Subject: Palletizing robot for crate handling

Hello,

We supply handling units to builders of packing lines, who fit them into their own machines. We need a floor-standing palletizing robot, with a camera-guided gripper for open crates. We expect to take 300 a year.

It must carry 100 kg on top of the gripper's own weight, at 3,200 mm from its turning axis. The crates measure 1,040 mm over the rim, which is 11 mm thick and stands out 60 mm, and have 250 mm free at both ends. It must set a crate down with its rim 2.2 m above the floor, 2 m out. Pallets stand all round, so it needs a full turn. We want 90°/s from the main movements and 250°/s for turning the crate, over two shifts a day. Crates must stay level within 0.2° and land within 0.5 mm each time.

The halls are dusty and get hosed, so drives and electrics need IP65. If air or power fails, neither crate nor arm may drop. If the control runs away, stops must protect the main structure.

The floors have eight M24 anchors on a 900 mm circle, and the foot may take 1.4 m by 1.4 m. Our hoists lift 2,000 kg. Customers also fit their own tools, so the tool face must follow ISO 9409-1-160-6-M10. We supply the cabinet with 400 V servo drives, 24 V and Ethernet, and air at 6 bar.

We aim to pay no more than €45,000 each, without the cabinet.

As we understand it, you have a general machine shop with sheet-metal work, welding, moulding and assembly, and buy from foundries, forges, extruders, platers, composite suppliers and the usual drive makers.

Regards

## Design

**What the crate asks of the arm**

The load is 100 kg plus a gripper of about 80 kg. At 3.2 m those two alone give 180 × 3.2² = 1,840 kg m² about the turning axis. With the arm I estimate 3,500 kg m². The worst holding case is the arm stretched out level, the worst crash a swing at full speed.

**1. Keep the crate level with links, not motors**

A six-axis arm could do the job, but a crate only has to move in three directions and turn. A driven tilt axis with the wrist's 15 kg motor and 20 kg reducer would add 35 × 9.81 × 1.4 = 480 N m at the forearm's drive, and a fifth motor and reducer to the price. I use four driven axes. A rear link, a bell crank and an upper link form two parallelograms that hold the wrist level. The rear link's leg is 350 mm at 31°, so it stays 20° from dead centre with the arm right back, with a lever of 350 × sin 20° = 120 mm.

**2. Drive the forearm from the shoulder**

A motor and reducer at the elbow weigh 54 + 102 = 156 kg, or 156 × 9.81 × 1.25 = 1,900 N m on the lower arm's drive (A2). That drive would also carry the forearm's own moment. I estimate about 12,000 N m in all, against 6,450 N m rated. Instead, A3 sits on the shoulder axis and moves the forearm through a 560 mm crank and a drive rod. A2 then holds about 6,000 N m and A3 about 4,100 N m. Both use the same motor and reducer, which helps the price.

**3. Lengths, and the need for a pedestal**

The lower arm is 1,250 mm and the forearm 1,400 mm. The angle between them stops at 164°, which puts the wrist 2,624 mm from the shoulder. Adding 285 mm at the column and 291 mm at the wrist gives 3,200 mm; with 290 mm the reach would be 1 mm short.

With the forearm 17° above level and the tool 2 m out, the rim is at 2,416 mm. Without the 470 mm riser it would be at 1,946 mm, too low. The riser is a welded S235 cylinder of 1,036 mm with an octagonal top plate, cheaper than a taller base casting.

**4. Torque on each axis**

| Axis | Motor × ratio × 0.8 | Rated / peak, N m | Speed |
|---|---|---|---|
| A1, swing | 28 × 170 × 0.8 = 3,808 | 3,650 / 9,000 | 105°/s |
| A2, lower arm | 48 × 169 × 0.8 = 6,490 | 6,450 / 14,000 | 105°/s |
| A3, forearm | as A2 | 6,450 / 14,000 | 105°/s |
| A4, tool | 12 × 57 × 0.8 = 547 | 540 / 1,400 | 300°/s |

- A1 lifts nothing. Its peak gives 9,000 / 3,500 = 2.6 rad/s², so it is at full speed in about 0.7 s.
- A4 turns a crate of about 100 × 1.04² / 12 = 9 kg m² and a gripper of at most 80 × 0.72² = 41. Its peak gives 1,400 / 50 = 28 rad/s², or full speed in about 0.2 s.
- Above half speed the rated torque falls. At 105°/s A2 has 3,225 N m, too little for 6,000. A gas-charged hydraulic balancer therefore pulls the arm up. Its 50 mm bore and 28 mm rod leave 1,348 mm², so 160 bar gives 21.6 kN; at a 308 mm lever that is 6,600 N m with the arm level. If the gas is lost, A2 has 6,450 N m for about 6,000; whether it then holds isn't sure until the arms are weighed.
- The cycloidal reducers carry the driven joints on their own bearings. I estimate 12.5 kN m of tilt on A2's, against 15 rated.

**5. Arms: cast aluminium**

At 300 a year, die-casting tools for pieces this size would not pay. Sand casting gives hollow arms with bosses in place. An iron forearm with the same walls would add about 100 kg at the elbow, or 1,230 N m, and take A2 past its rating. Moulded carbon fibre would be lighter but works against the price. So the forearm is an A356 shell with 7 mm walls. The lower arm has 12 mm walls, 18 mm on the side that carries the elbow. Only the upper link uses carbon: a bought 100 × 60 × 4 tube with bonded aluminium eyes.

The link pivots run on pairs of 50 × 80 × 20 tapered roller bearings, set by a nut so that they have no play.

**6. A full turn, and what happens at its end**

A fixed stop takes its own width out of the circle. A trailing lever that swings over lets A1 turn ±185°. A runaway brings ½ × 3,500 × 1.83² = 5.9 kJ. The drive can push on with 9,000 N m meanwhile, and the lever must still be calculated for both. The steel lever bends and is replaced; column and bracket are meant to stay whole. Polyurethane buffers stop A2 and A3.

**7. Holding an open crate**

Suction has no lid to grip, and forks can't get under a crate that stands flat on another. Two pneumatic toggle clamps take the rim between their undersides and padded jaw bars. A pad of 40 × 90 mm at 0.4 MPa needs 1.4 kN; the clamp gives 380 / 0.12 = 3.2 kN, so the toggle goes over centre and stays shut without air. Check valves keep the cylinders filled. The weight rests on the jaw bars, not on friction.

**8. Cables through a turning column**

The trunk, about 40 mm thick, rises through the hollow A1 reducer. It is clamped in the base and in the column, with 1,710 mm free between them, so 185° of swing twists it by 108° per metre. Loose single cores take this better than one thick cable. Conduit and the hollow lower arm lead the rest to the wrist, and a rotary union passes air and signals to the gripper.

**Making**

- Sand-cast A356, heat-treated and machined: base, column, gear housings, motor adapters, arms, crank, rod, rear link, bell crank, wrist, converter box.
- Sand-cast ductile iron: stop bracket.
- Turned and ground 42CrMo4: pivot pins, sleeves, elbow shaft.
- Hobbed and case-hardened 16MnCr5: four pinions.
- Laser-cut and folded sheet: covers, guards, cable brackets.
- Milled aluminium: gripper plates, hangers, clamp arms.
- Bought: motors, reducers, bearings, seals, clamps, union, camera, valves.

**Assembly and service**

1. Weld and machine the riser, and anchor it through its open top.
2. Join A1 reducer, column and base; bolt them on; fit the trailing stop.
3. Fit the lower arm with A2, then A3 with its crank.
4. Fit forearm, drive rod, wrist and levelling links.
5. Pin and charge the balancer; fit the gripper.
6. Lay the harness, then close the split clamps and covers round it.
7. Fill the gears and zero each axis.

Oil ports and most grease nipples can be reached from outside, A1's lower drain through a hand hole in the riser.

**Check against the brief**

The model below doesn't have the stiffer levelling parts and the larger buffers between the arms yet, and can't be released without them. Their sizes still have to be worked out.

- 100 kg above the gripper: met at rest, within the controller's limits. A3 holds 4,100 of its 6,450 N m, and with the arm level the balancer leaves A2 about 600. 
- Reach: met, 2,624 + 285 + 291 = 3,200 mm.
- Rim height: met, 2,416 mm. Full turn: met, 370°.
- Speed: met, 105 and 300°/s. At 90°/s A3 is rated for 3,760 N m, so stretched lifts draw briefly on its peak.
- Level within 0.2°: missed. I estimate 0.15 to 0.4° over the pallets, 0.6° at full reach and up to 1.8° with the arm right back, from give in the castings. The rear link, bell crank and their lugs must be stiffer, and the link's leg longer; the sizes have to be worked out over the whole range, within the 450 N m that A2 has left, which the larger buffers, ears and lugs at the elbow must share.
- 0.5 mm repeatability and IP65: to be tested. The orders for motors, valves, rotary union, switches, sensor hub, connectors, camera and light don't ask for IP65 yet, and must.
- Air or power failure: to be tested. Toggles, check valves and spring-closed motor brakes are there for it.
- Runaway: partly missed. A1 to A3 have stops, to be tested. The buffers between the two arms don't take a full-speed crash, and a controller that has run away can't prevent it. They, the ears that carry them and the lugs they meet must be enlarged for the arms' energy at full speed, which has to be worked out. A4 has only a software limit; past it the rotary union turns on freely. With the arm drawn in, a runaway A4 can swing the gripper into the riser, base or column; whether these and the wrist bear that is to be calculated from its energy and peak torque, and tested.
- Mass: to be weighed. The budget is 1,200 + 310 + 80 = 1,590 kg; I estimate about 1,800 kg, under the hoists' 2,000 but 210 over the budget. Which parts exceed it must be found, as weight on the arms comes off A2's 450 N m.
- Foot: met, 1,189 mm across corners. Anchors: met, eight 26 mm holes on a 900 mm circle. Tool face: met; hole circle, threads and pilot follow the standard. The flange is 230 mm across, where the standard has 200, so it is stepped down to 200 mm over the 8 mm next to its face. The zero mark on its rim lies 15 mm from the face, which leaves 3 mm between its mouth and the step.
- Crate: met for the 1,040 mm length and 11 mm rim; at each end the jaws reach 45 mm under the rim, and the clamps 200 mm past it. The hold-down plungers need the long rims about 240 mm from the middle; the crate's width is to be agreed. Supplies: open. 400 V, 24 V, Ethernet and 6 bar are used as offered, but the cabinet must also read the motors' positions over RS-485 and hold brake outputs, a stop circuit and the vision computer; we have to ask you whether it can. Two shifts a day: to be tested, once A3's mean torque and the life of reducers and bearings are worked out.
- Price: not costed, so €45,000 isn't shown; suppliers' prices are needed before release. Sand castings, passive links, shared A2 and A3 drives and the welded riser serve it.

design.py (build123d, millimetres) builds the pieces and their assembly, and ends with product, the parts list, where each made piece names the folder of its shop programs. Its other words: bodies: what moves as one, the first standing still; joins: how the copies of a body hold; joints: a tree, each at 0 in the pose drawn; stops: copies that meet at the end of a range; loops: pins that close a linkage; couples: gears, screws, belts and cables; followers: pushed along until they touch; springs: their two ends; order: each copy with the way it comes from, and how far; show: about six seconds of the product at work; stands: false if it is held, hung or bolted down; mounted: what a wall, door or bench holds; pushed: stays until it is moved on; carries: the load of its use; yearly: how many are made in a year; spec: the ratings, loads, sizes and flows of such a product; drives: what moves each axis; tools: tool points with their payload; harnesses: wires and cables with their ends, holds and runs, cut to length. Part 1 of 5:

FILE: design.py
"""Four-axis palletizing robot, 100 kg and 3200 mm, on a riser, with a camera-guided clamp gripper."""
import math
from collections import defaultdict
from functools import cache
from types import SimpleNamespace as Sizes

from build123d import *


def polar(r, angle, about=(0, 0)):
    return about[0] + r * math.cos(math.radians(angle)), about[1] + r * math.sin(math.radians(angle))


# ---------------------------------------------------------------- Skeleton
# The arm points to -y. Places in its plane are (y, z); angles there run from +y toward +z.
RISER_H = 470
SHOULDER_OUT, SHOULDER_H = 285, 900
LOWER_L, FORE_L, CRANK_L = 1250, 1400, 560
WRIST_OUT, WRIST_DROP = 291, 265
REAR_LEG, REAR_LEG_ANGLE = 350, 31  # 20 degrees from dead centre with the arm right back, 31 with it level
FRONT_LEG, FRONT_LEG_ANGLE = 295, 136
TAIL_ANGLE = 10
BALANCER_ARM, BALANCER_ARM_ANGLE = 320, 263
BALANCER_BASE, BALANCER_BASE_ANGLE = 1120, -7
A1_POSE, LOWER_ANGLE, FORE_ANGLE, A4_POSE = 32.5, 102.5, 25, 63
CRANK_ANGLE = FORE_ANGLE + TAIL_ANGLE

SHOULDER = (-SHOULDER_OUT, RISER_H + SHOULDER_H)
ELBOW = polar(LOWER_L, LOWER_ANGLE, SHOULDER)
WRIST = polar(-FORE_L, FORE_ANGLE, ELBOW)
REAR_PIN, FRONT_PIN = polar(REAR_LEG, REAR_LEG_ANGLE), polar(FRONT_LEG, FRONT_LEG_ANGLE)
TAIL_PIN, BALANCER_PIN = polar(CRANK_L, TAIL_ANGLE), polar(BALANCER_ARM, BALANCER_ARM_ANGLE)
BALANCER_REAR = polar(BALANCER_BASE, BALANCER_BASE_ANGLE, SHOULDER)
BALANCER_FRONT = polar(BALANCER_ARM, LOWER_ANGLE + BALANCER_ARM_ANGLE, SHOULDER)
BALANCER_L = math.dist(BALANCER_REAR, BALANCER_FRONT)

# ---------------------------------------------------------------- Shop sizes
DRAFT, STOCK, LEAD_IN = 1.5, 3, 1
PLAY, PILOT_PLAY, PRESS, CAP_PRESS = 0.06, 0.2, 0.05, 0.09
PITCH = {3: 0.5, 4: 0.7, 5: 0.8, 6: 1, 8: 1.25, 10: 1.5, 12: 1.75, 16: 2, 18: 1.5, 20: 2.5, 24: 3}
PORT_PITCH = 1.5  # ISO 9974 oil ports
CLEAR = {3: 3.4, 4: 4.5, 5: 5.5, 6: 6.6, 8: 9, 10: 11, 12: 13.5, 16: 17.5, 20: 22, 24: 26}
HEAD = {3: (5.5, 2.5), 4: (7, 3), 5: (8.5, 4), 6: (10, 5), 8: (13, 6), 10: (16, 8), 12: (18, 10), 16: (24, 14)}  # ISO 4762: head, key
WASHER = {12: (13, 24, 2.5), 16: (17, 40, 6)}  # ISO 7089 and DIN 7349, under the heads that bear on cast aluminium: bore, outside, thickness
SUNK = (16, 14)  # counterbore of a fixture hole
GASKET_SHEET, GASKET = 2, 1.6  # free, and squeezed

# ---------------------------------------------------------------- Drives
# A reducer's z runs from its output face toward the motor
A1_GEAR = Sizes(length=140, body=500, flange=570, seat=80, rim=25, pcd=536, screws=24, screw=12, out=410, out_pcd=360, out_screws=18, out_screw=16,
                pins=52, cranks=140, bore=120, module=3, pinion=24, wheel=146, ratio=28, teeth_z=(153, 180), motor_z=275, sleeve=80, seal=100, o_ring=72)
MAIN_GEAR = Sizes(length=126, body=400, flange=464, seat=95, rim=25, pcd=436, screws=30, screw=12, out=330, out_pcd=270, out_screws=18, out_screw=16,
                  pins=42, cranks=90, bore=0, module=2, pinion=18, wheel=72, teeth_z=(120, 135), motor_z=215, sleeve=55, seal=80, o_ring=123)
A4_GEAR = Sizes(length=84, body=236, flange=284, seat=23, rim=22, pcd=260, screws=16, screw=8, out=190, out_pcd=152, out_screws=12, out_screw=10,
                pins=40, cranks=54, bore=0, module=1.5, pinion=30, wheel=42, teeth_z=(80, 90), motor_z=172, sleeve=55, seal=80, o_ring=51)
A1_MOTOR = Sizes(square=192, corner=240, pilot=180, pcd=215, screw=12, flange=16, body=250, rear=160, length=320, plug=23, amps=15, mm2=4, core_d=6)  # IEC flange FF215
MAIN_MOTOR = Sizes(square=260, corner=340, pilot=250, pcd=300, screw=16, flange=20, body=330, rear=220, length=405, plug=40, amps=26, mm2=10, core_d=8.2)  # IEC flange FF300
A4_MOTOR = Sizes(square=174, corner=228, pilot=114.3, pcd=200, screw=12, flange=16, body=195, rear=168, length=272, plug=23, amps=8.5, mm2=1.5, core_d=4.6)
SHAFT_D, SHAFT_L, PILOT_L, KEY_W, KEY_TOP = 26, 50, 4, 6, 16  # ISO 14 spline 6 x 26 x 32
SLEEVE_GAP, SLEEVE_L, INPUT_SEAL_W, INPUT_SEAL_DEPTH = 14, 42, 10, 28
PINION_RING = (10.2, 15.9, 1)  # DIN 7603 A 10 x 16: under the centre screw's head, it keeps the oil out of the pinion's bore and the motor
A1_OFFSET, A1_MOTOR_ANGLE = A1_GEAR.module * (A1_GEAR.pinion + A1_GEAR.wheel) / 2, 144
A1_MOTOR_AT = polar(A1_OFFSET, A1_MOTOR_ANGLE)
A1_DRAIN, A4_DRAIN = polar(135, 30), (33, 157.5)  # in A1's output face; height and angle in A4's case flange
CENTRE_BEARING = Sizes(bore=140, outside=175, width=18, z=(111, 200))  # 61828
OUT_PILOT, OUT_WALL, ECCENTRIC, TUBE_COLLAR = 5, 35, 2, 156
ADAPTER = Sizes(flange=18, d=390, shoulder=60, room=346, roof=38, pad=276, port_z=30, ports=(180, 60), pipe=75)  # the ports drain, and fill to their own level
ADAPTER_H = MAIN_GEAR.motor_z - MAIN_GEAR.seat - MAIN_GEAR.rim

# ---------------------------------------------------------------- Pivots: two tapered roller bearings 32010 X each
PIN_D, PIN_HEAD, PIN_PITCH = 50, 68, 1.5
BEARING_D, BEARING_W, SHOULDER_D = 80, 20, 72
SEAT_D = BEARING_D - PRESS  # the cups stay tight in warm aluminium
RECESS, EYE_GAP, LUG_W, SPACER_D, NUT_W, PIVOT_SEAL_W = 9, 5, 55, 60, 14, 8
NUT_GAP = 1  # a fork's nut stands off its cheek, and sets the bearings through a sliding sleeve
SLEEVE_BORE, SLEEVE_D = PIN_D + PLAY / 2, SPACER_D - PLAY / 2
EYE_W, WIDE_EYE_W, TIP_W = 70, 110, 270
CAP_D, CAP_H, BLIND_CAP_H, CAP_ROOM, CAP_DISH = 124, 17, 13, 10, 1
FORK_W, WRIST_FORK = 210, (-215, 275)
COLLAR = Sizes(d=88, t=10, disc=SEAT_D - PILOT_PLAY, disc_t=12, screw=20)  # a balancer pin is clamped across its lug, between its collar and a disc

# ---------------------------------------------------------------- Riser and base; the base's +X is its connector side
RISER = Sizes(d=1036, wall=10, plate=27, corner=595, opening=560, ring=20, ring_bore=800, anchors=900, seam=125, fixture=(640, 4))
HAND_HOLE = Sizes(at=(66, 184), sweep=33, z=(90, 330), lap=3.5, rim=30, t=3)  # to A1's oil drain, and to recheck the anchors
BASE = Sizes(h=305, foot=35, seat=31, neck=302, wall=16, front=-440, front_w=340, front_h=220, rear=400, rear_w=220, rear_h=200, rear_roof=24, window=(110, 150), window_z=115)
BASE_FOOT = [(*polar(445, 253), 40), (*polar(445, 287), 40), (400, -135, 40), (*polar(445, 23), 40), (*polar(445, 57), 40), (*polar(445, 123), 40), (-490, 150, 40), (-490, -130, 40)]
BASE_BOLTS = [polar(425, pair + side) for pair in (270, 40, 140) for side in (-10, 10)]  # M24
BASE_EYES = [polar(425, pair) for pair in (270, 40, 140)]  # M24, for the swivel eyes of the three-leg lifting tackle
BASE_PIN_ANGLES = (23, 123)
BASE_PINS = [polar(445, corner) for corner in BASE_PIN_ANGLES]  # a round and a diamond pin
BASE_BRACKET = Sizes(x=212, t=6, w=90, clamp_y=25, clamp_z=110, screws=((240, -30), (240, 30)))
BASE_FLOOR = Sizes(d=720, bore=330, t=3, recess=10, pcd=690, screws=4)  # the trunk's slack lies on it
# The box's Z runs outward, from its back to its lid, and its X down to its foot.
BOX = Sizes(x=327, l=136, w=206, h=110, wall=7, foot=16, floor=8, port=(32, 58), gland=32, screws=((16, -72), (16, 18), (44, -72), (44, 18)), board=(0, -12), board_z=20, sockets=(-30, 30), socket_z=72)
BOARD = Sizes(l=96, w=116, t=1.6, holes=(86, 106), channels=(-37, -15, 7, 29), header_x=37)
PANEL = Sizes(h=156, w=200, t=4, screws=(136, 180), power=(-22, 0), power_cut=(36, 113), power_screws=(32, 130), air=(30, -50), supply=(30, -15), bus=(30, 20), earth=(30, 52))
STOP = Sizes(z=250, w=260, below=190, web=26, plate=48, boss=5, swing=35, wide=40, bar=20, inner=45, top=225, bridge=40, pin=25, dowel=30, play=0.1, pad=64, pad_y=(35, 165), pad_h=78, cheek=(36, 80), give=5,
             screws=((-95, -70), (95, -70), (-95, -160), (95, -160)), dowels=((-100, -115), (100, -115)), fixture=((-45, -60), (45, -60), (0, -165)))
# The dog's upright flanks throw the lever over, and its slanted ones then lie on it.
DOG = Sizes(flank=[(26, 852), (55, 887, 10), (55, 1040)], outline=[(345, 869, 6), (424, 869, 6), (414, 928, 20), (335, 960, 10)], pocket=(40, 20, 383, 918))  # x, z and y, z on the column

# ---------------------------------------------------------------- Column, in the product's frame
A1_Z = RISER_H + BASE.h
RING = Sizes(r=375, z=A1_Z + A1_GEAR.seat, top=940, flange=25, pilot=640, skirt=70, pcd=690, screws=36, groove=(650, 7, 3.9))
DECK_Z, DECK_T, FLOOR_Z = 1040, 24, 1038
COLUMN_ROWS = [(926, -368, 368, -368, 368, 0.55), (1052, -315, 350, -456, 345, 0.73), (1178, -250, 325, -518, 300, 0.92), (1305, -175, 290, -545, 240, 0.95)]  # z, x0, x1, y0, y1, fullness
BARREL = Sizes(far=-190, near=295, r_far=280, r_near=305, wall=20, inside=256, cheek=-85, ring=250, bore=500, lip=195, recess=335)
WELL = Sizes(x=(BARREL.cheek + 10, BARREL.ring - 10), y=(-340, 90), r=30)  # from the barrel down to the deck, for the harness
A2_X = BARREL.far + OUT_PILOT
A3_HOUSING = Sizes(flange=35, d=470, h=83, pilot=10, pcd=554, angles=range(165, 316, 15), turn=90)
A3_X = BARREL.near + A3_HOUSING.h - MAIN_GEAR.seat
HORN = [(-20, 985, 45), (170, 950, 26), (430, 979, 55), (*BALANCER_REAR, 66), (90, 1070, 45)]
HORN_PLAN = [(-100, -350), (420, -350, 200), (640, -372, 200), (900, -372), (900, -309), (700, -309, 200), (420, -296, 200), (270, -314, 100), (-100, -314)]  # y, x: thinner beside the accumulators
HORN_FOOT = [(-335, 100), (-200, 250), (-170, 330), (-290, 330, 60), (-335, 450)]
HORN_WEB = Sizes(root=(140, 922), slope=21, t=30, plan=[(-330, 0), (-60, 120), (-60, 215, 20), (-330, 690)])
CRANK_WAY = [(-60, 20), (-400, 295), (400, 400), (400, -215), (0, -110)]
GUARD = Sizes(z=955, h=185, t=3, path=((352, -157), (635, 55), (635, 265), (305, 265)), screws=(45, 95, 145), screw_z=995, tie=(470, 190), earth=(230, 1022))
COLUMN_BRACKET = Sizes(x=-56, t=6, screws=((-11, -130), (-11, -270)), trunk=(-135, 1155), conduit=(-290, 1310), tilt=22)

# ---------------------------------------------------------------- Links: X along the link, Z along the product's x
# An outline is a belt round circles (x, y, r), anticlockwise; a negative r is a hollow. A plan is the two side faces, as (X, Z).
LOWER = Sizes(outline=[(0, 0, 232), (LOWER_L, 0, 138)], parting=-455, edge=36, wall=12, inner_wall=18, hub=255, elbow_face=-222, elbow_seat=56, far_face=-562, opening=364, hatch=160, hatch_pcd=184, cover=208,
              plan=([(-260, -678), (350, -720), (750, -672), (1100, -560), (1420, -520)], [(-260, -400), (250, -404), (600, -380), (900, -340), (1420, -285)]))
FAIRING = ((50, 190, -335), (165, 195, -415))  # from the hub into the inner wall: X, radius and Z of two circles
BULKHEAD = Sizes(x=1128, t=16, window=(110, 110), z=-425, wall=20)  # with the head's thicker wall, it carries the elbow shaft's moment
NOSE = Sizes(outline=[(LOWER_L + 110, -20, 34), (LOWER_L + 150, -25, 20)], w=48)  # on the lower arm's head
LOWER_FACE = A2_X - MAIN_GEAR.seat - MAIN_GEAR.rim - ADAPTER.flange
HOOD = Sizes(at=(510, 0, -318), tilt=32, l=165, w=190, screws=[(x, y) for x in (62, -62) for y in (-75, 0, 75)], bore=96, t=4, edge=20)
FORE = Sizes(outline=[(-FORE_L, -8, 100), (-560, -1612, -1500), (0, 0, 172), (370, -235, -230), (*TAIL_PIN, 74), (440, 130, 92), (-10, -1120, 1400), (-1200, 2606, -2500)],
             half=[(-1520, 128), (-900, 142), (-300, 155), (0, 150), (140, 118), (290, 58), (420, 50), (650, 50)], edge=28, wall=7, hub=112, face=165, hatch=(33, 300), hatch_d=150, hatch_bore=114)
CRANK = Sizes(outline=[(0, 0, 178), (400, -480, -405), (CRANK_L, 0, 72), (400, 480, -405)],
              hub=58, side=[(-190, 230), (102, 230, 60), (290, 40, 150), (440, -52, 120), (650, -52), (650, 52), (425, 52, 60), (312, 160, 100), (202, 290, 65), (-190, 290)], wall=24,
              room=[(120, 246, 4), (304, 60, 120), (447, -28, 80), (492, -28, 10), (492, 28, 10), (416, 28, 80), (294, 143, 120), (207, 246, 20)], windows=((255, 145), (385, 34)))
ROD = Sizes(outline=[(0, 0, 76), (400, 150, 460), (560, 680, 1000), (LOWER_L, 0, 66), (690, 700, -820), (400, 240, -355)], slot=66, slot_angle=82, slot_depth=102, fork=(68, LOWER_L - 135), pad=(LOWER_L / 2 + 20, -306), flange=16, web=14,
            half=[(-100, 101), (60, 100), (330, 84), (625, 80), (920, 84), (1190, 100), (1340, 101)])
LINK = Sizes(outline=[(0, 0, 66), (420, 360, 550), (640, 812, 1000), (LOWER_L, 0, 66), (560, 1145, -1200), (330, 207, -300)], x=370, flange=22, web=26, rests=(-177, -66))
BELL = Sizes(outline=[(0, 0, 80), (175, 5, -70), (*REAR_PIN, 68), (-40, -400, 720), (*FRONT_PIN, 102), (-165, 15, -60)], parting=312, hub_x=287,
             plan=([(-340, 294), (0, 294), (340, 278)], [(-340, 350), (-100, 346), (80, 338), (340, 326)]))
UPPER = Sizes(x=257, h=100, w=60, wall=4, eye=68, neck=110, tongue=90, glue=0.15)
BALANCER_LUG_X = -375
BALANCER_X = BALANCER_LUG_X - COLLAR.t - EYE_GAP - EYE_W / 2
ELBOW_BEARING = Sizes(bore=80, outside=125, width=29, seal=100, cover_pcd=172)  # 32016 X
ROOT_BEARING = Sizes(bore=120, outside=165, width=29, seal=140, cover_pcd=188)  # 32924, beside the lower arm
ELBOW_PRESS = 0.08
ELBOW_SHAFT = Sizes(pilot=80, pilot_l=40, flange=180, flange_t=30, neck=70, pitch=2, screws=(120, 10, 18), grease=(-25, -110))
ELBOW_COVER = Sizes(d=210, t=16, screws=6, spigot=3, seal=12)
ELBOW_SEAT = FORE.face - ELBOW_COVER.spigot - 1
HOSE_BRACKET = Sizes(w=80, t=6, foot=90, screws=(42, 74), at=((-205, 115), (-480, 100), (-950, -10)), reach=(540, 200, 115))

# The wrist's frame stands on axis 4, level with the wrist pivot.
HAND = Sizes(bottom=-200, r_bottom=172, r_top=206, top=290, near=228, far=-175, wall=18, rim_z=138, rim_slope=(0.45, 0.55), far_top=86, pad_x=-204, pad_screws=((15, -85), (15, -15), (50, -50)),
             outline=[(-520, -150, 20), (-250, -110, 60), (0, 0, 81), (-35, 125, 40), (*FRONT_PIN, 72), (-520, 60, 20)], window=(96, 44), stay=(-158, 0))
FLANGE = Sizes(d=230, face=200, step=8, t=20, recess=4, pilot=100, pilot_depth=8, pcd=160, screws=6)  # ISO 9409-1-160-6-M10
A4_Z = FLANGE.t - WRIST_DROP
VALVES = Sizes(y=-30, t=5, reach=-335, z=(-110, 240), gland=(-282, -50), at=(-200, 155), size=(140, 60, 170), screws=((-245, 90), (-245, 220)))

# ---------------------------------------------------------------- End stops and mastering
# Each buffer meets its face one degree past the controller's limit.
BUFFER, ARM_BUFFER = 50, 63
SHORT_BUFFER = 30  # the length of A3's lower buffer, which has only the stroke that the wrist's cap leaves the upper link
A3_OVERRUN = (-22, 115)  # the forearm's angles with A3's buffers squeezed; the upper link has room up to these
# An overrun at full speed squeezes an A2 buffer by 30 mm; its block and the column's lug bear 125 kN.
A2_STOP = Sizes(r=286, x=-252, lug=(253, 272), faces=(72, 222), block=62, top=-215,
                buttress=((170, -460, ((54, -262, 14), (118, -309, 12), (58, -305, 16))), (100, -376, ((40, -268, 10), (46, -302, 13)))),
                rib=[(215, -450), (250, -450), (328, -298, 80), (328, -215, 10), (238, -215, 10), (238, -333), (215, -333)])
A3_STOP = Sizes(crank=(120, -8), along=(215, 225), x=229, top=256)
# A3's lower buffer lands on an anvil: the barrel's wall widens into the well, and a rib stands under its end.
ANVIL = Sizes(flare=(-190, -110), rib=[(-80, 1150), (-52, 1075), (-38, 1075), (-41, 1215), (-80, 1215)])  # y, and y, z on the column
ELBOW_STOP = Sizes(r=188, x=-192, lug=(79, 101), between=(24, 165), ear=110, plate=44, rib=[(95, -345), (135, -345), (222, -240, 30), (222, -163, 8), (128, -163, 8), (124, -232, 8), (95, -232)])
# A gauge cartridge's pin stands 3 mm off the next link, and drops into its notch when the probe presses it down.
GAUGE = Sizes(stem=48, gap=3, notch=8, w=50, h=65, t=20, height=50, screws=16, a1=372, a2=(304, 14), a2_arm=135, a3=272)

# ---------------------------------------------------------------- What holds the harness
TRUNK_D = 40
GRIP = Sizes(l=30, wall=10, squeeze=1, cover=3)  # a clamp's bore is oval, and squeezes the bundle when its screws have shut the halves
EARTH_NUT_H, LUG_T = 5.2, 0.8
BIG_CONDUIT = Sizes(d=74, neck=63, bore=56)
SMALL_CONDUIT = Sizes(d=48, neck=50, bore=36)
GLAND_NOSE = 6
HOLDER = Sizes(d=90, l=36, screws=((-20, -62), (20, -62)))

# ---------------------------------------------------------------- Balancer, along Z from its rear pivot
CYLINDER = Sizes(eye=58, shank=95, nut_room=15, d=70, bore=50, plug=8, thread=56, thread_l=20, end=600, rod=28, rod_l=532, neck=26, neck_l=24, flats=(22, 60), piston=30, block=(290, 80, 80), socket=5, bush=48, bush_l=38, wall=16, ports=105)
# Seal grooves to ISO 5597 and ISO 6195: inside, outside, width, and where they start
ROD_SEAL, PISTON_SEAL, WIPER = (28, 36, 6, 8), (40, 50, 8, -17), (28, 38, 7)

# ---------------------------------------------------------------- Gripper: z = 0 on the tool flange
# It takes an open crate by a rim 1040 long, between the clamps' undersides and the jaws' pads; the camera looks into the crate.
# A shut jaw squeezes its cellular pad by a tenth, with 1.4 kN of the clamp's 3.2: the toggle goes over centre on a rim up to 1 mm thicker.
RIM, PAD_T, PAD_SQUEEZE, CLAMP_UNDERSIDE = 11, 12, 1.2, -15
UNION = Sizes(stator=230, core=190, neck=50, d=280, h=100, pcd=240)
STAY_Z = (-26, -20)
STAY_L = WRIST_DROP + HAND.bottom - STAY_Z[1]
TOP_PLATE, MAIN_PLATE = (380, 300, 20), (560, 420, 25)
PLATE_Z = -UNION.h - TOP_PLATE[2] - MAIN_PLATE[2]
RAIL = Sizes(d=50, wall=2.5, dog=7, y=75, z=-287)
HANGER = Sizes(x=250, t=30, w=230, bottom=-340, screws=60)
BEAM = Sizes(w=80, h=140, z=-270, cores=40)
CLAMP = Sizes(x=(615, -615), z=-330, back=215, w=90, square=22, arm=20, carrier=40, screws=(56, 80), bar=(40, 16), cover=(-145, 52), top=126)
CLAMP.bar_at = (-120, CLAMP_UNDERSIDE - RIM + PAD_SQUEEZE - PAD_T - CLAMP.bar[1] / 2)
CHECK_VALVE = Sizes(x=-175, l=76, w=32, h=28, screws=(-32, 32), ports=(-15, 15))
SENSOR_HUB = Sizes(l=150, w=22, h=20, x=-110, z=-212, ports=(48, -48, 24, -24, 0), screws=((-68, 0), (68, 0)))
PLUNGER = Sizes(x=245, y=241, d=60, top=-70, bottom=-340, lug=55, stroke=20, foot=14, spring=(-300, -90))


# ================================================================ Features
UP = (Align.CENTER, Align.CENTER, Align.MIN)
DOWN = (Align.CENTER, Align.CENTER, Align.MAX)
FLIP = Rot(180, 0, 0)
SIDE = Plane.YZ.location
SLOPE = math.tan(math.radians(DRAFT))
FEATURES = []  # the machined features of the piece in hand, in order


def on(z, points=((0, 0),), down=False):
    """Places on the face at z, which looks up or down."""
    return [Pos(x, y, z) * (FLIP if down else Pos()) for x, y in points]


def within(frame, places):
    return [frame * place for place in places]


def circle_of(pcd, count, start=0):
    return [polar(pcd / 2, start + 360 * k / count) for k in range(count)]


def corners(length, width, about=(0, 0)):
    return [(about[0] + i * length / 2, about[1] + j * width / 2) for i, j in ((-1, -1), (1, -1), (1, 1), (-1, 1))]


def outline(points):
    """A polygon; a third number rounds that corner."""
    face = Face(Wire.make_polygon([p[:2] for p in points]))
    for x, y, r in (p for p in points if len(p) > 2):
        face = face.fillet_2d(r, [face.vertices().sort_by_distance((x, y, 0))[0]])
    return face if face.normal_at().Z > 0 else -face


def belt(circles, grow=0):
    """Arcs and their tangents, anticlockwise round circles (x, y, r)."""
    circles = [(x, y, r + grow) for x, y, r in circles]
    pairs = list(zip(circles, circles[1:] + circles[:1]))
    normals = [math.degrees(math.atan2(b[1] - a[1], b[0] - a[0]) - math.acos((a[2] - b[2]) / math.dist(a[:2], b[:2]))) for a, b in pairs]
    edges = []
    for k, (a, b) in enumerate(pairs):
        start, end = normals[k - 1], normals[k]
        sweep = (end - start) % 360 - 360 * (a[2] < 0)
        edges.append(Edge.make_three_point_arc(*(polar(a[2], start + sweep * f, a) for f in (0, 0.5, 1))))
        edges.append(Edge.make_line(polar(a[2], end, a), polar(b[2], end, b)))
    return Face(Wire(edges))


def place(shape, places, mode=Mode.ADD):
    add([shape.moved(at) for at in places], mode=mode)


def turned(profile, places=(Pos(),), mode=Mode.ADD):
    """Revolves a profile of (r, z) about Z at each place."""
    place(Solid.revolve(Plane.XZ * outline(profile), 360, Axis.Z), places, mode)


def prism(face, z0, z1, at=Pos(), mode=Mode.ADD):
    place(Solid.extrude(Pos(0, 0, z0) * face, (0, 0, z1 - z0)), [at], mode)


def disc(d, z0, z1, points=((0, 0),), at=Pos(), mode=Mode.ADD):
    place(Solid.make_cylinder(d / 2, abs(z1 - z0)), within(at, on(min(z0, z1), points)), mode)


def rounded(length, width, r, about=(0, 0)):
    return [(x, y, r) for x, y in corners(length - 2 * r, width - 2 * r, about)]


def boss(places, d, height, slope=2 * SLOPE, mode=Mode.ADD):
    """A drafted boss under each place, with stock on its face."""
    turned([(0, STOCK), (d / 2, STOCK), (d / 2 + slope * (height + STOCK), -height), (0, -height)], places, mode)


def slab(circles, z0, z1, parting, edge=0, plan=None, grow=0):
    """A cast body: an outline drafted both ways from the parting, between flat or curved side faces, its edges rounded."""
    with BuildPart() as body:
        loft([Pos(0, 0, z) * belt(circles, grow - SLOPE * abs(z - parting)) for z in sorted({z0, parting, z1})], ruled=True)
        if plan:
            far, near = ([Vector(x, -1000, z + way * grow) for x, z in side] for side, way in zip(plan, (-1, 1)))
            rim = Wire([Edge.make_spline(far), Edge.make_line(far[-1], near[-1]), Edge.make_spline(near), Edge.make_line(near[0], far[0])])
            extrude(Face(rim), 2000, dir=(0, 1, 0), mode=Mode.INTERSECT)
        if edge:
            sides = [f for f in body.faces() if abs(f.normal_at().Z) > 0.5 and abs(f.center().Z - parting) > 1]
            fillet([e for f in sides for e in f.edges()], edge)
    return body.part


def rest(part, at, depth=2):
    """A small cast flat to stand on while the opposite face is machined."""
    split(bisect_by=Plane(at).offset(round((at.inverse() * part).bounding_box().min.Z + depth, 1)))


def taper(d, z0, z1, parting, at=(0, 0)):
    """A round core, drafted from the parting."""
    widest = min(max(parting, z0), z1)
    rim = [(d / 2 - SLOPE * abs(z - widest), z) for z in sorted({z0, widest, z1})]
    return Pos(*at) * Solid.revolve(Plane.XZ * outline([(0, z0), *rim, (0, z1)]), 360, Axis.Z)


def both_sides(half):
    return [(x, -z) for x, z in half], half


def note(kind, places, **sizes):
    FEATURES.append(Sizes(kind=kind, places=list(places), **sizes))


def spot(places, d, inside=0, stock=STOCK):
    """Faces a round pad."""
    note("spot", places, d=d, inside=inside, stock=stock)
    with Locations(*places):
        Cylinder(d / 2, stock + 1, align=UP, mode=Mode.SUBTRACT)


def flat(places, length, width, stock=STOCK):
    """Faces an oblong pad."""
    note("flat", places, length=length, width=width, stock=stock)
    place(Solid.extrude(belt(rounded(length, width, 10)), (0, 0, stock + 1)), places, Mode.SUBTRACT)


def band(at, radii, start, sweep):
    """Faces part of a ring, in tracks 20 wide."""
    note("band", [at], radii=radii, start=start, sweep=sweep)
    for r in radii:
        track = Edge.make_circle(r, start_angle=start, end_angle=start + sweep).offset_2d(10)
        prism(Face(track), 0, STOCK + 1, at, Mode.SUBTRACT)


def groove(places, inside, width, depth):
    """A face groove for an O-ring."""
    note("groove", places, inside=inside, width=width, depth=depth)
    turned(corners(width, depth, ((inside + width) / 2, -depth / 2)), places, Mode.SUBTRACT)


def bore(places, d, depth, lead=LEAD_IN):
    """A seat or counterbore, with its lead-in."""
    note("bore", places, d=d, depth=depth, lead=lead)
    mouth = [(d / 2 + lead, 0), (d / 2, -lead)] if lead else [(d / 2, 0)]
    turned([(0, 0), *mouth, (d / 2, -depth), (0, -depth)], places, Mode.SUBTRACT)


def drill(places, d, depth, through=True, kind="drill", pitch=0):
    note(kind, places, d=d, depth=depth, through=through, pitch=pitch)
    with Locations(*places):
        Cylinder(d / 2, depth, align=DOWN, mode=Mode.SUBTRACT)


def tap(places, d, depth, through=False, pitch=None):
    drill(places, d, depth, through, "tap", pitch or PITCH[d])


def fixture_holes(places, depth):
    """Sunk holes by which iron or steel is screwed to the mill's table."""
    d, sunk = SUNK
    drill(places, d, sunk, False)
    turned([(0, -sunk), (d / 2, -sunk), (0, -sunk - 0.3 * d)], places, Mode.SUBTRACT)
    drill(places, CLEAR[6], depth)


def notch(places):
    """The conical zero mark that a mastering pin drops into."""
    drill(places, GAUGE.notch / 2, 3, False, "notch")
    turned([(0, 0), (GAUGE.notch / 2, 0), (0, -GAUGE.notch / 2)], places, Mode.SUBTRACT)


def ream(places, d, depth, through=True):
    drill(places, d, depth, through, "ream")


def eye_bores(at, width):
    """Two bearing seats and the shoulder between them, about the eye's middle."""
    bore([at * Pos(0, 0, width / 2), at * FLIP * Pos(0, 0, width / 2)], SEAT_D, RECESS + BEARING_W)
    if width < TIP_W:
        bore([at * Pos(0, 0, width / 2 - RECESS - BEARING_W)], SHOULDER_D, width - 2 * (RECESS + BEARING_W) + 1, 0)


def lug_bores(at, width=LUG_W):
    """A pin's seat under the lug's face, and the recess for its head behind."""
    bore([at], PIN_D, width - RECESS + 1)
    bore([at * Pos(0, 0, -width) * FLIP], SEAT_D, RECESS)


def folded(path, t, z0, z1):
    """Sheet of thickness t folded along a path through its middle, inner radius 1.5 t."""
    note("fold", [], path=path, t=t, radius=1.5 * t)
    with BuildSketch(Plane.XY.offset(z0)) as section:
        with BuildLine():
            FilletPolyline(*path, radius=2 * t)
        trace(line_width=t)
    extrude(section.sketch, z1 - z0, dir=(0, 0, 1))


def gear(module, teeth, backlash=0.1):
    """Involute teeth of 20 degrees, the first on +X."""
    pitch, pressure = module * teeth / 2, math.radians(20)
    base, root, tip = pitch * math.cos(pressure), pitch - 1.25 * module, pitch + module
    involute = lambda r: math.tan(math.acos(base / r)) - math.acos(base / r)
    half = lambda r: math.degrees((math.pi * module / 2 - backlash) / (2 * pitch) + involute(pitch) - involute(max(r, base)))
    low = max(root, base)
    radii = [low + (tip - low) * f for f in (0, 0.4, 1)]
    edges = []
    for a in (360 * k / teeth for k in range(teeth)):
        for way in (-1, 1):
            edges.append(Edge.make_three_point_arc(*(polar(r, a + way * half(r)) for r in radii)))
            if root < base:
                edges.append(Edge.make_line(polar(root, a + way * half(low)), polar(low, a + way * half(low))))
        edges.append(Edge.make_line(polar(tip, a - half(tip)), polar(tip, a + half(tip))))
        edges.append(Edge.make_line(polar(root, a + half(low)), polar(root, a + 360 / teeth - half(low))))
    face = Face(Wire(edges))
    return face if face.normal_at().Z > 0 else -face


def splines(play=0):
    w, low, high = KEY_W / 2 - play, SHAFT_D / 2 - 1, KEY_TOP - 20 * play
    return [polar(y, a + 90, polar(x, a)) for a in range(0, 360, 60) for x, y in ((low, -w), (high, -w), (high, w), (low, w))]


def motor_seat(face, motor, reducer, depth):
    """Pilot, input seal and four screws for a motor."""
    bore([face], motor.pilot, PILOT_L + 1)
    bore([face * Pos(0, 0, -PILOT_L - 1)], reducer.seal, INPUT_SEAL_DEPTH - PILOT_L - 1)
    bore([face * Pos(0, 0, -INPUT_SEAL_DEPTH)], reducer.sleeve + 10, depth - INPUT_SEAL_DEPTH, 0)
    tap(within(face, on(0, circle_of(motor.pcd, 4, 45))), motor.screw, 1.5 * motor.screw + 5)


def buffer_seat(face, way, along, z, length=BUFFER):
    """Where a buffer stands whose tip meets the XZ plane of face, coming along +Y or -Y."""
    return face * Pos(along, -way * length, z) * Rot(-90 * way, 0, 0)


def radial(r, z, angles):
    return [Rot(0, 0, a) * Pos(r, 0, z) * Rot(0, 90, 0) for a in angles]


def out_holes(reducer):
    return circle_of(reducer.out_pcd, reducer.out_screws, 180 / reducer.out_screws)


def case_holes(reducer):
    return circle_of(reducer.pcd, reducer.screws, 180 / reducer.screws)


# ================================================================ Castings: each as cast, then machined
BASE_FRONT = Plane((BASE.front, 0, STOP.z), x_dir=(0, -1, 0), z_dir=(-1, 0, 0)).location
BASE_REAR = Pos(BASE.rear, 0, BASE.window_z) * Rot(0, 90, 0)
BASE_BOX_SEAT = Pos(BOX.x, 0, BASE.rear_h)
FLOOR_SCREWS = circle_of(BASE_FLOOR.pcd, BASE_FLOOR.screws, 45)
BASE_ROOF = BASE.h - OUT_WALL
BASE_RIB_H = 277
A1_GAUGE = radial(GAUGE.a1, BASE_RIB_H + GAUGE.height, (90,))[0] * Rot(0, 0, 90)
GAUGE_FEET = [Pos(x, -GAUGE.height, -GAUGE.t / 2) * Rot(-90, 0, 0) for x in (-GAUGE.screws, GAUGE.screws)]


@cache
def base_room():
    inside = BASE.neck - BASE.wall
    with BuildPart() as room:
        turned([(0, -STOCK), (inside + 40, -STOCK), (inside + 40, 35, 30), (inside + 8, 80, 80), (inside, BASE_ROOF - STOCK, 14), (72, BASE_ROOF - STOCK), (72, BASE.h + 20), (0, BASE.h + 20)])
        add(slab(rounded(220, BASE.front_w - 2 * BASE.wall, 24, (BASE.front + 154, 0)), -STOCK, BASE.front_h - BASE.wall, -STOCK, 10))
        add(slab(rounded(140, BASE.rear_w - 30, 12, (BASE.rear - 86, 0)), -STOCK, BASE.rear_h - BASE.rear_roof, -STOCK))
        prism(belt(rounded(*BASE.window, 15)), -180, 20, BASE_REAR)
    return room.part


@cache
def base_skin():
    top = BASE.h + OUT_PILOT + STOCK
    with BuildPart() as base:
        add(slab(BASE_FOOT, -STOCK, BASE.foot, -STOCK, 6))
        turned([(0, 20), (392, 20), (BASE.neck + 10, 70, 90), (BASE.neck, top), (0, top)])
        add(slab(rounded(260, BASE.front_w, 30, (BASE.front + 132, 0)), 10, BASE.front_h, 10, 14))
        add(slab(rounded(170, BASE.rear_w + 10, 14, (BASE.rear - 77, 0)), 10, BASE.rear_h + STOCK, 10))
        add(slab(rounded(50, STOP.w, 12, (BASE.front + 17, 0)), 10, BASE.front_h - 12, 10))
        add(slab(rounded(76, 110, 12, (0, GAUGE.a1 - 39)), 10, BASE_RIB_H + STOCK, 10))  # rib for the gauge block
        rest(base.part, BASE_FRONT, 9)
        rest(base.part, BASE_REAR)
    return base.part


@cache
def base_casting():
    return base_skin() - base_room()


def make_base():
    with BuildPart() as base:
        add(base_casting())
        spot(on(0, down=True), 1130, inside=620)
        bore(on(0, down=True), BASE_FLOOR.d + 2, BASE_FLOOR.recess, 0)
        tap(on(BASE_FLOOR.recess, FLOOR_SCREWS, True), 6, 16)
        spot(on(BASE_ROOF, down=True), 530, inside=130)
        tap(on(BASE_ROOF, BASE_BRACKET.screws, True), 8, 16)
        ream(on(0, BASE_PINS, True), 20, BASE.foot)
        bore(on(0, BASE_BOLTS, True), CLEAR[24], BASE.foot + 1, 0)
        spot(on(BASE.h + OUT_PILOT), 2 * BASE.neck + 10, inside=130)
        bore(on(BASE.h + OUT_PILOT), A1_GEAR.out, OUT_PILOT)
        bore(on(BASE.h), TUBE_COLLAR + 2, 5.2)  # traps the cable tube's collar
        drill(on(BASE.h, out_holes(A1_GEAR)), CLEAR[16], OUT_WALL)
        bore(on(BASE.h, [A1_DRAIN]), 32, OUT_WALL + 1, 0)
        spot(on(BASE.seat, BASE_BOLTS + BASE_EYES), 52, stock=BASE.foot - BASE.seat)
        flat(on(BASE_RIB_H, [(0, GAUGE.a1 - GAUGE.t / 2)]), 90, 50)
        tap(within(A1_GAUGE, GAUGE_FEET), 6, 18)
        flat([BASE_BOX_SEAT * Pos(BOX.h / 2, 0)], BOX.h, BASE.rear_w + 40)
        bore(within(BASE_BOX_SEAT, on(0, [BOX.port])), BOX.gland + 14, BASE.rear_roof + 1, 0)
        drill(within(BASE_BOX_SEAT, on(0, BOX.screws)), CLEAR[6], BASE.rear_roof)
        flat([BASE_FRONT * Pos(0, -110, 0)], STOP.w + 30, 180, stock=8)
        tap(within(BASE_FRONT, on(0, STOP.screws)), 16, 36)
        flat([BASE_REAR * Pos(-16, 0, 0)], 190, BASE.rear_w + 40, stock=8)
        tap(within(BASE_REAR, on(0, corners(*PANEL.screws))), 6, 16)
        ream(within(BASE_FRONT, on(0, STOP.dowels)), STOP.dowel, 50)
        tap(on(BASE.seat, BASE_EYES), 24, BASE.seat, True)
    return base.part


@cache
def a1_housing_casting():
    r, pilot = A1_GEAR.body / 2 - STOCK, RING.pilot / 2
    with BuildPart() as housing:
        turned([(r, 0), (r + 1, 11), (pilot + STOCK, 11), (pilot + STOCK + 1, STOCK), (RING.r - 1, STOCK), (RING.r, 0), (RING.r - 1, -RING.flange - STOCK),
                (pilot + 2, -RING.flange - STOCK, 4), (pilot, -RING.skirt, 4), (pilot - 16, -RING.skirt, 4), (pilot - 18, -40, 6), (r + 1, -40)])
    return housing.part


def make_a1_gear_housing():
    with BuildPart() as housing:
        add(a1_housing_casting())
        spot(on(8), RING.pilot + 12, inside=A1_GEAR.body - 12)
        spigot(on(0), RING.pilot - PILOT_PLAY, 2 * RING.r + 4, 8)
        groove(on(0), *RING.groove)
        bore(on(8), A1_GEAR.flange + 10, 8, 0)
        bore(on(0), A1_GEAR.body, 41)
        tap(on(0, case_holes(A1_GEAR)), 12, 26)
        drill(on(0, circle_of(RING.pcd, RING.screws, 5)), CLEAR[12], RING.flange + STOCK)
        spigot(on(-RING.flange, down=True), RING.pilot + 20, 2 * RING.r + 4, STOCK, 0)
        notch(radial(GAUGE.a1 - GAUGE.stem - GAUGE.gap, RISER_H + A1_GAUGE.position.Z - RING.z, (180,)))
    return housing.part


def spigot(places, d, outside, height, lead=LEAD_IN):
    """Mills a face round a spigot that stays standing on it."""
    note("spigot", places, d=d, outside=outside, height=height, lead=lead)
    tip = [(d / 2 - lead, height), (d / 2, height - lead)] if lead else [(d / 2, height)]
    turned([(d / 2, 0), (outside / 2, 0), (outside / 2, height), *tip], places, Mode.SUBTRACT)


AT_SHOULDER = SIDE * Pos(*SHOULDER)
A1_MOTOR_FACE = Pos(*A1_MOTOR_AT, A1_Z + A1_GEAR.motor_z)
HORN_LUG = SIDE * Pos(*BALANCER_REAR, BALANCER_LUG_X) * FLIP
GUARD_SEATS = within(SIDE, on(BARREL.near, [(y, GUARD.screw_z) for y in GUARD.screws]))
LIFTING_EYE = Pos((BARREL.far + BARREL.cheek) / 2, SHOULDER[0], SHOULDER[1] + BARREL.r_far)
DECK_PLUGS = [(150, 220), (20, 280)]
RING_DRAIN, RING_SPRUE = (radial(RING.r - 2, RING.z + up, (180,))[0] for up in (22, 51))
A2_GAUGE = AT_SHOULDER * Pos(*polar(*GAUGE.a2), A2_STOP.top + GAUGE.gap + GAUGE.stem)
HUB_Z = A1_Z + CENTRE_BEARING.z[1]


def waist(wall=0):
    """The column's body, flowing from the round ring into the shoulder barrel."""
    sections = []
    for z, x0, x1, y0, y1, full in COLUMN_ROWS:
        middle = Vector(0, (y0 + y1) / 2, z)
        tips = [Vector(x1 - wall, 0), Vector(0, (y1 - y0) / 2 - wall), Vector(x0 + wall, 0), Vector(0, (y0 - y1) / 2 + wall)]
        sections.append(Wire([Edge.make_bezier(middle + a, middle + a + b * full, middle + b + a * full, middle + b) for a, b in zip(tips, tips[1:] + tips[:1])]))
    return Solid.make_loft(sections)


@cache
def column_rooms():
    far, roof = BARREL.far - STOCK, DECK_Z - DECK_T
    with BuildPart() as gear_room:
        turned([(0, 800), (RING.pilot / 2 - STOCK, 800), (RING.pilot / 2 - STOCK, 930), (300, roof, 10), (116, roof, 8), (112, HUB_Z - STOCK), (64, HUB_Z - STOCK), (64, 1060), (0, 1060)])
        prism(outline([(268, 915, 10), (400, 915), (400, 1100), (268, 1100)]), -400, 400, Plane.XZ.location, Mode.SUBTRACT)
        disc(100, 900, roof - 4, [A1_MOTOR_AT])
        length, width, y, top = DOG.pocket
        add(slab(rounded(length, width, 9, (0, y)), 860, top, 860, 5))  # cores out the dog
    with BuildPart() as hollow:
        add(waist(BARREL.wall))
        prism(outline([(-600, 968), (-45, 968), (-45, DECK_Z), (-135, 1290), (-600, 1290)]), -400, BARREL.near - 36, SIDE, Mode.INTERSECT)
        disc(660, 900, FLOOR_Z, mode=Mode.SUBTRACT)
        turned([(0, -420), (355, -420), (355, far + 20), (284, far + 20), (284, 300), (0, 300)], [AT_SHOULDER], Mode.SUBTRACT)
    return [gear_room.part, hollow.part]

@cache
def column_skin():
    near, far = BARREL.near + STOCK, BARREL.far - STOCK
    with BuildPart() as horn:
        add(slab(HORN, -380, -300, -300))
        prism(outline(HORN_PLAN), -1400, -900, Plane.XZ.location, Mode.INTERSECT)
    with BuildPart() as dog:  # for the trailing stop
        add(SIDE * slab(DOG.outline, -60, 60, 0))
        prism(outline(DOG.flank + [(-x, *more) for x, *more in DOG.flank[::-1]]), -500, 0, Plane.XZ.location, Mode.INTERSECT)
    with BuildPart() as column:
        add(waist())
        prism(outline([(4, DECK_Z), (500, DECK_Z), (500, 1400), (-150, 1400), (-26, DECK_Z + 14, 40)]), -400, 400, SIDE, Mode.SUBTRACT)  # the deck
        prism(outline([(near, 946, 8), (400, 938), (400, 1400), (near, 1400)]), -600, 600, Plane.XZ.location, Mode.SUBTRACT)
        turned([(0, far), (BARREL.recess, far), (BARREL.recess + 6, -420), (0, -420)], [AT_SHOULDER], Mode.SUBTRACT)  # room for the lower arm's hub
        turned([(0, RING.z - STOCK), (RING.r, RING.z - STOCK), (RING.r, RING.top - 4, 4), (280, RING.top + 6), (0, RING.top + 6)])
        turned([(0, far), (BARREL.r_far, far, 10), (BARREL.r_far + 10, 0, 2000), (BARREL.r_far + 6, BARREL.lip + 20, 80), (BARREL.r_near, BARREL.ring + 10, 60), (BARREL.r_near - 1, near), (0, near)], [AT_SHOULDER])
        add(SIDE * horn.part)
        prism(outline(HORN_FOOT), 926, 954)
        prism(outline(HORN_WEB.plan), 0, HORN_WEB.t, Pos(0, *HORN_WEB.root) * Rot(HORN_WEB.slope, 0, 0))
        boss([HORN_LUG], 112, LUG_W + 8 + STOCK)
        prism(belt(rounded(200, 200, 40)), -40, STOCK, A1_MOTOR_FACE)
        add(dog.part)
        prism(belt([(*polar(265, GAUGE.a2[1]), 40), (*polar(*GAUGE.a2), 24)]), far, A2_GAUGE.position.X + STOCK, AT_SHOULDER)
        first, last = A2_STOP.lug
        lug = [(*polar(8, a + way, polar(r, a)), 8) for a, way, r in ((first, 90, 258), (first, 90, 326), (last, -90, 352), (last, -90, 258))]
        add(AT_SHOULDER * slab(lug, -296, far + 50, far + 50, 8, grow=SLOPE * (far + 50 - A2_STOP.x)))  # meets A2's buffers
        add(AT_SHOULDER * taper(42, -300, -212, -300, polar(298, (first + last) / 2)), mode=Mode.SUBTRACT)
        add(Solid.make_loft([Wire.make_polygon([(near - 15, -120 - half, z), (tip, -120 - half / 6, z), (tip, -120 + half / 6, z), (near - 15, -120 + half, z)])
                             for z, tip, half in ((925, 348, 76), (1055, near - 6, 30))], True))  # gusset
        prism(outline(ANVIL.rib), BARREL.lip, BARREL.ring + 10, SIDE)
        # the open barrel
        turned([(0, A2_X + OUT_WALL + STOCK), (240, A2_X + OUT_WALL + STOCK, 10), (248, BARREL.cheek), (BARREL.inside, BARREL.cheek), (BARREL.inside, BARREL.ring, 6),
                (BARREL.bore / 2 - STOCK, BARREL.ring), (BARREL.bore / 2 - STOCK, 320), (0, 320)], [AT_SHOULDER], Mode.SUBTRACT)
        (x0, x1), (y0, y1), r = WELL.x, WELL.y, WELL.r
        well = [(x0, y0), (x1, y0), *zip((x1, BARREL.lip), ANVIL.flare), (BARREL.lip, y1), (x0, y1)]
        prism(outline([(x, y, r) for x, y in well]), DECK_Z, 1400, mode=Mode.SUBTRACT)
        prism(outline([(BARREL.cheek + 2, SHOULDER[1] + 15, 70), (BARREL.lip, SHOULDER[1] + 15, 70), (BARREL.lip, 1800), (BARREL.cheek + 2, 1800)]), SHOULDER_OUT, 700, Plane.XZ.location, Mode.SUBTRACT)
        prism(outline(CRANK_WAY), BARREL.cheek + 2, 320, AT_SHOULDER, Mode.SUBTRACT)
        rest(column.part, SIDE * FLIP, 3)
    return column.part


@cache
def column_casting():
    return column_skin() - column_rooms()


def make_column():
    with BuildPart() as column:
        add(column_casting())
        spot(on(RING.z, down=True), 2 * RING.r + 6, inside=RING.pilot - 12)
        bore(on(RING.z, down=True), RING.pilot, 10)
        tap(on(RING.z, circle_of(RING.pcd, RING.screws, 5), True), 12, 26)
        spot(on(HUB_Z, down=True), 232, inside=120)
        bore(on(HUB_Z, down=True), CENTRE_BEARING.outside, CENTRE_BEARING.width)
        bore(on(HUB_Z + CENTRE_BEARING.width, down=True), 150, 16)
        flat([LIFTING_EYE], 130, 140, stock=7)  # for the eyebolt that lifts the bare column
        tap([LIFTING_EYE], 16, 26)
        flat([A1_MOTOR_FACE], 204, 204)
        motor_seat(A1_MOTOR_FACE, A1_MOTOR, A1_GEAR, 40)
        spot(on(DECK_Z - 1, DECK_PLUGS), 30, stock=1)
        tap(on(DECK_Z - 1, DECK_PLUGS), 16, DECK_T, True, PORT_PITCH)
        spot(within(AT_SHOULDER, on(BARREL.far, down=True)), 440)
        bore(within(AT_SHOULDER, on(BARREL.far, down=True)), MAIN_GEAR.out, OUT_PILOT)
        drill(within(AT_SHOULDER, on(A2_X, out_holes(MAIN_GEAR), True)), CLEAR[16], OUT_WALL + STOCK)
        band(AT_SHOULDER * Pos(0, 0, BARREL.near), (254, 270, 286, 302), 125, 220)
        flat([GUARD_SEATS[0] * Pos(15, -5, 0)], 230, 74)
        tap(GUARD_SEATS, 8, 16)
        bore(within(AT_SHOULDER, on(BARREL.near)), BARREL.bore, A3_HOUSING.pilot + 2)
        tap(within(AT_SHOULDER, on(BARREL.near, A3_SCREWS)), 16, 42)
        spot(within(AT_SHOULDER, on(A2_X + OUT_WALL)), MAIN_GEAR.out_pcd + 46)
        spot([A2_GAUGE], 26)
        tap([A2_GAUGE], 12, A2_GAUGE.position.X - BARREL.far + STOCK, True)
        spot([RING_DRAIN], 26)
        spot([RING_SPRUE], 58, stock=9)  # where the sprue stood
        drill([RING_DRAIN], 12, RING.r - RING.pilot / 2 + STOCK)
        tap([RING_DRAIN], 16, 15, pitch=PORT_PITCH)
        spot([HORN_LUG], 120)
        spot([HORN_LUG * Pos(0, 0, -LUG_W) * FLIP], 140, stock=8 + STOCK)
        lug_bores(HORN_LUG)
        tap(on(FLOOR_Z, COLUMN_BRACKET.screws), 8, 16)
    return column.part


A3_SCREWS = [polar(A3_HOUSING.pcd / 2, a) for a in A3_HOUSING.angles]
A3_LUG = Pos(*REAR_PIN, A3_HOUSING.flange)
A3_GAUGE = Pos(GAUGE.a3, 0, A3_STOP.top + GAUGE.gap + GAUGE.stem - BARREL.near)


@cache
def a3_housing_casting():
    r, top = MAIN_GEAR.body / 2 - STOCK, A3_HOUSING.h + STOCK
    with BuildPart() as housing:
        add(slab([(0, 0, BARREL.r_near), (*REAR_PIN, 66)], -STOCK, A3_HOUSING.flange + 2, -STOCK, 5))
        turned([(0, -13), (BARREL.bore / 2 + STOCK, -13), (BARREL.bore / 2 + STOCK + 1, -STOCK), (BARREL.bore / 2, 30), (A3_HOUSING.d / 2 + 1, 40, 8), (A3_HOUSING.d / 2 - 1, top), (0, top)])
        boss([A3_LUG * Pos(0, 0, -LUG_W) * FLIP], 104, 25)
        turned([(0, -20), (r + 1, -20), (r - 1, -STOCK), (r + 1, top + 1), (0, top + 1)], mode=Mode.SUBTRACT)
    return housing.part


def make_a3_gear_housing():
    with BuildPart() as housing:
        add(a3_housing_casting())
        spot(on(A3_HOUSING.h), A3_HOUSING.d + 6, inside=MAIN_GEAR.body - 14)
        bore(on(A3_HOUSING.h), MAIN_GEAR.body, A3_HOUSING.h + 14)
        tap(within(Rot(0, 0, A3_HOUSING.turn), on(A3_HOUSING.h, case_holes(MAIN_GEAR))), 12, 26)
        spot(on(A3_HOUSING.flange, A3_SCREWS), WASHER[16][1] + 2, stock=2)
        drill(on(A3_HOUSING.flange, A3_SCREWS), CLEAR[16], A3_HOUSING.flange + STOCK)
        spot([A3_GAUGE], 30, stock=A3_HOUSING.flange + 2 - A3_GAUGE.position.Z)
        tap([A3_GAUGE], 12, A3_GAUGE.position.Z + STOCK, True)
        spot([A3_LUG], 90, stock=2)
        spot(on(-A3_HOUSING.pilot, down=True), BARREL.bore + 12, inside=MAIN_GEAR.body - 6)
        spigot(on(0, down=True), BARREL.bore - PILOT_PLAY, BARREL.bore + 41, A3_HOUSING.pilot)
        band(FLIP, (278, 290, 302), 14 - REAR_LEG_ANGLE, 332)
        spot([A3_LUG * Pos(0, 0, -LUG_W) * FLIP], 110)
        lug_bores(A3_LUG)
    return housing.part


ADAPTER_PORTS = radial(ADAPTER.d / 2 - 3, ADAPTER.port_z, ADAPTER.ports)


@cache
def adapter_casting():
    r = ADAPTER.d / 2
    with BuildPart() as adapter:
        turned([(0, -STOCK), (MAIN_GEAR.flange / 2 + 1, -STOCK), (MAIN_GEAR.flange / 2, ADAPTER.flange + STOCK), (r + STOCK + 1, ADAPTER.flange + STOCK), (r + STOCK, ADAPTER.flange + 12),
                (r - 2, ADAPTER.flange + 12), (r - 4, ADAPTER.shoulder, 8), (0, ADAPTER.shoulder)])
        add(slab(rounded(ADAPTER.pad, ADAPTER.pad, 50), ADAPTER.shoulder - 5, ADAPTER_H + STOCK, ADAPTER.shoulder - 5))
        turned([(0, -STOCK), (ADAPTER.room / 2 + 2, -STOCK), (ADAPTER.room / 2, ADAPTER.roof, 4), (118, ADAPTER.roof, 8), (108, ADAPTER_H - 34, 8), (0, ADAPTER_H - 34)], mode=Mode.SUBTRACT)
    return adapter.part


def make_motor_adapter():
    with BuildPart() as adapter:
        add(adapter_casting())
        spot(on(0, down=True), MAIN_GEAR.flange + 8, inside=ADAPTER.room - 4)
        bore(on(0, down=True), MAIN_GEAR.body, 7)
        drill(on(0, case_holes(MAIN_GEAR), True), CLEAR[12], ADAPTER.flange + STOCK)
        spot(on(ADAPTER_H), 360)
        spigot(on(ADAPTER.flange), ADAPTER.d - PILOT_PLAY, MAIN_GEAR.flange + 6, 12, 0)
        motor_seat(Pos(0, 0, ADAPTER_H), MAIN_MOTOR, MAIN_GEAR, 36)
        drill([port * Pos(0, 0, 3) for port in ADAPTER_PORTS], 18, 3, False)
        tap(ADAPTER_PORTS, 12, 21, True, PORT_PITCH)
    return adapter.part


HOOD_FACE = Pos(*HOOD.at) * Rot(0, -HOOD.tilt, 0)
LOWER_LUG = Pos(*BALANCER_PIN, BALANCER_LUG_X) * FLIP
LOWER_HATCH = Pos(LOWER_L, 0, LOWER.far_face) * FLIP
BONDING_PAD = Pos(358, -68, -394)  # earthing screws for the user's equipment
BONDING_SCREWS = within(BONDING_PAD, on(0, [(0, y) for y in (-40, 0, 40)]))
SHAFT_SEAT = LOWER.elbow_face - LOWER.elbow_seat
SHAFT_SCREWS = [(LOWER_L + x, y) for x, y in circle_of(*ELBOW_SHAFT.screws)]
ELBOW_EARS = [(Pos(LOWER_L, 0) * Rot(0, 0, face - between), way) for face, between, way in zip(ELBOW_STOP.lug[::-1], ELBOW_STOP.between, (-1, 1))]
A2_BLOCKS = [(Rot(0, 0, a), way) for a, way in zip(A2_STOP.faces, (1, -1))]
A2_BUFFERS = [buffer_seat(*block, A2_STOP.r, A2_STOP.x, ARM_BUFFER) for block in A2_BLOCKS]
ELBOW_BUFFERS = [buffer_seat(*ear, ELBOW_STOP.r, ELBOW_STOP.x) for ear in ELBOW_EARS]
OIL_WAYS = radial(LOWER.hub, LOWER_FACE + ADAPTER.flange - ADAPTER.port_z, [-a for a in ADAPTER.ports])


def hood(wall=0):
    """The wedge on the lower arm's inner side that takes in the harness."""
    corner = lambda x, z: tuple((HOOD_FACE * Pos(x, 0, z)).position)[::2]
    low, peak = corner(wall - HOOD.l / 2 - 12, STOCK - 1.5 * wall), corner(HOOD.l / 2 + 14 - wall, STOCK - 1.5 * wall)
    with BuildPart() as wedge:
        prism(outline([(low[0] - 30, -450), (765 - 1.5 * wall, -450), peak, low]), -200, 200, Plane.XZ.location)
        prism(outline([(wall - 112, -450), (112 - wall, -450), (104 - wall, -240), (wall - 104, -240)]), 300, 900, SIDE, Mode.INTERSECT)
        fillet([e for e in wedge.edges() if e.center().Z > -449], HOOD.edge - wall)
    return wedge.part


def fairing(wall=0):
    return Solid.make_loft([Wire.make_circle(r - wall, Plane((x - wall, 0, z - wall))) for x, r, z in FAIRING], True)


def buffer_block(way, buttress, bottom, pocket):
    """Carries an A2 buffer; its back slopes into the hub."""
    s = A2_STOP
    side = [(0, bottom), (0, s.top + 1), (s.block, s.top + 1, 14), (buttress, LOWER_FACE - 10, 40), (buttress, bottom)]
    with BuildPart() as block:
        turned(s.rib, [Rot(0, 0, 180)])
        prism(outline([(-way * (ARM_BUFFER + y), *more) for y, *more in side]), 60, 400, SIDE, Mode.INTERSECT)
        add(SIDE * slab([(-way * (ARM_BUFFER + y), z, r) for y, z, r in pocket[::way]], 120, 280, 120) & taper(2 * s.r + 12, -400, 0, 0), mode=Mode.SUBTRACT)  # cored out from the reducer's side
    return block.part


def elbow_ear(way):
    """Carries a buffer that limits the angle between the two arms."""
    with BuildPart() as pocket:
        turned([(60, -310), (134, -310, 10), (200, -232, 20), (200, -150), (60, -150)])
        prism(outline(corners(300, 200, (150, -way * (BUFFER + ELBOW_STOP.plate + 100)))), -400, 0, mode=Mode.INTERSECT)
    with BuildPart() as ear:
        turned(ELBOW_STOP.rib)
        prism(outline(corners(250, ELBOW_STOP.ear, (150, -way * (BUFFER + ELBOW_STOP.ear / 2)))), -400, 0, mode=Mode.INTERSECT)
        add(pocket.part, mode=Mode.SUBTRACT)
    return ear.part


@cache
def lower_arm_room():
    far, near = LOWER.plan
    with BuildPart() as room:
        add(slab(LOWER.outline, -760, -250, LOWER.parting, LOWER.edge - LOWER.wall, (far, [(x, z + LOWER.wall - LOWER.inner_wall) for x, z in near]), -LOWER.wall))
        add([hood(LOWER.wall), fairing(LOWER.inner_wall)])
        prism(outline(corners(400, 400, (0, BULKHEAD.z))) - belt(rounded(*BULKHEAD.window, 25, (0, BULKHEAD.z))), BULKHEAD.x, BULKHEAD.x + BULKHEAD.t, SIDE, Mode.SUBTRACT)
        add(Solid.make_box(400, 400, 380, Plane((BULKHEAD.x + 4, -200, LOWER.parting - 190))) - slab(LOWER.outline, -760, -250, LOWER.parting, grow=-BULKHEAD.wall), mode=Mode.SUBTRACT)
        turned([(0, -200), (200, -200), (200, -310), (125, -338, 20), (0, -338)], on(0, [(LOWER_L, 0)]), Mode.SUBTRACT)
        turned([(0, -345), (84, -345), (80, SHAFT_SEAT - STOCK, 3), (0, SHAFT_SEAT - STOCK)], on(0, [(LOWER_L, 0)]))
        boss([LOWER_HATCH], LOWER.cover + 14, 56, -0.1, Mode.SUBTRACT)
        disc(ADAPTER.d - 2 * STOCK, -470, -290)
        turned([(0, -560), (210, -560), (238, LOWER.parting), (236, LOWER_FACE - 36, 14), (0, LOWER_FACE - 36)])
        disc(LOWER.opening, -740, -600)
        disc(LOWER.hatch, -600, -480, [(LOWER_L, 0)])
        disc(ELBOW_SHAFT.pilot - 2 * STOCK, -350, -200, [(LOWER_L, 0)])
    return room.part
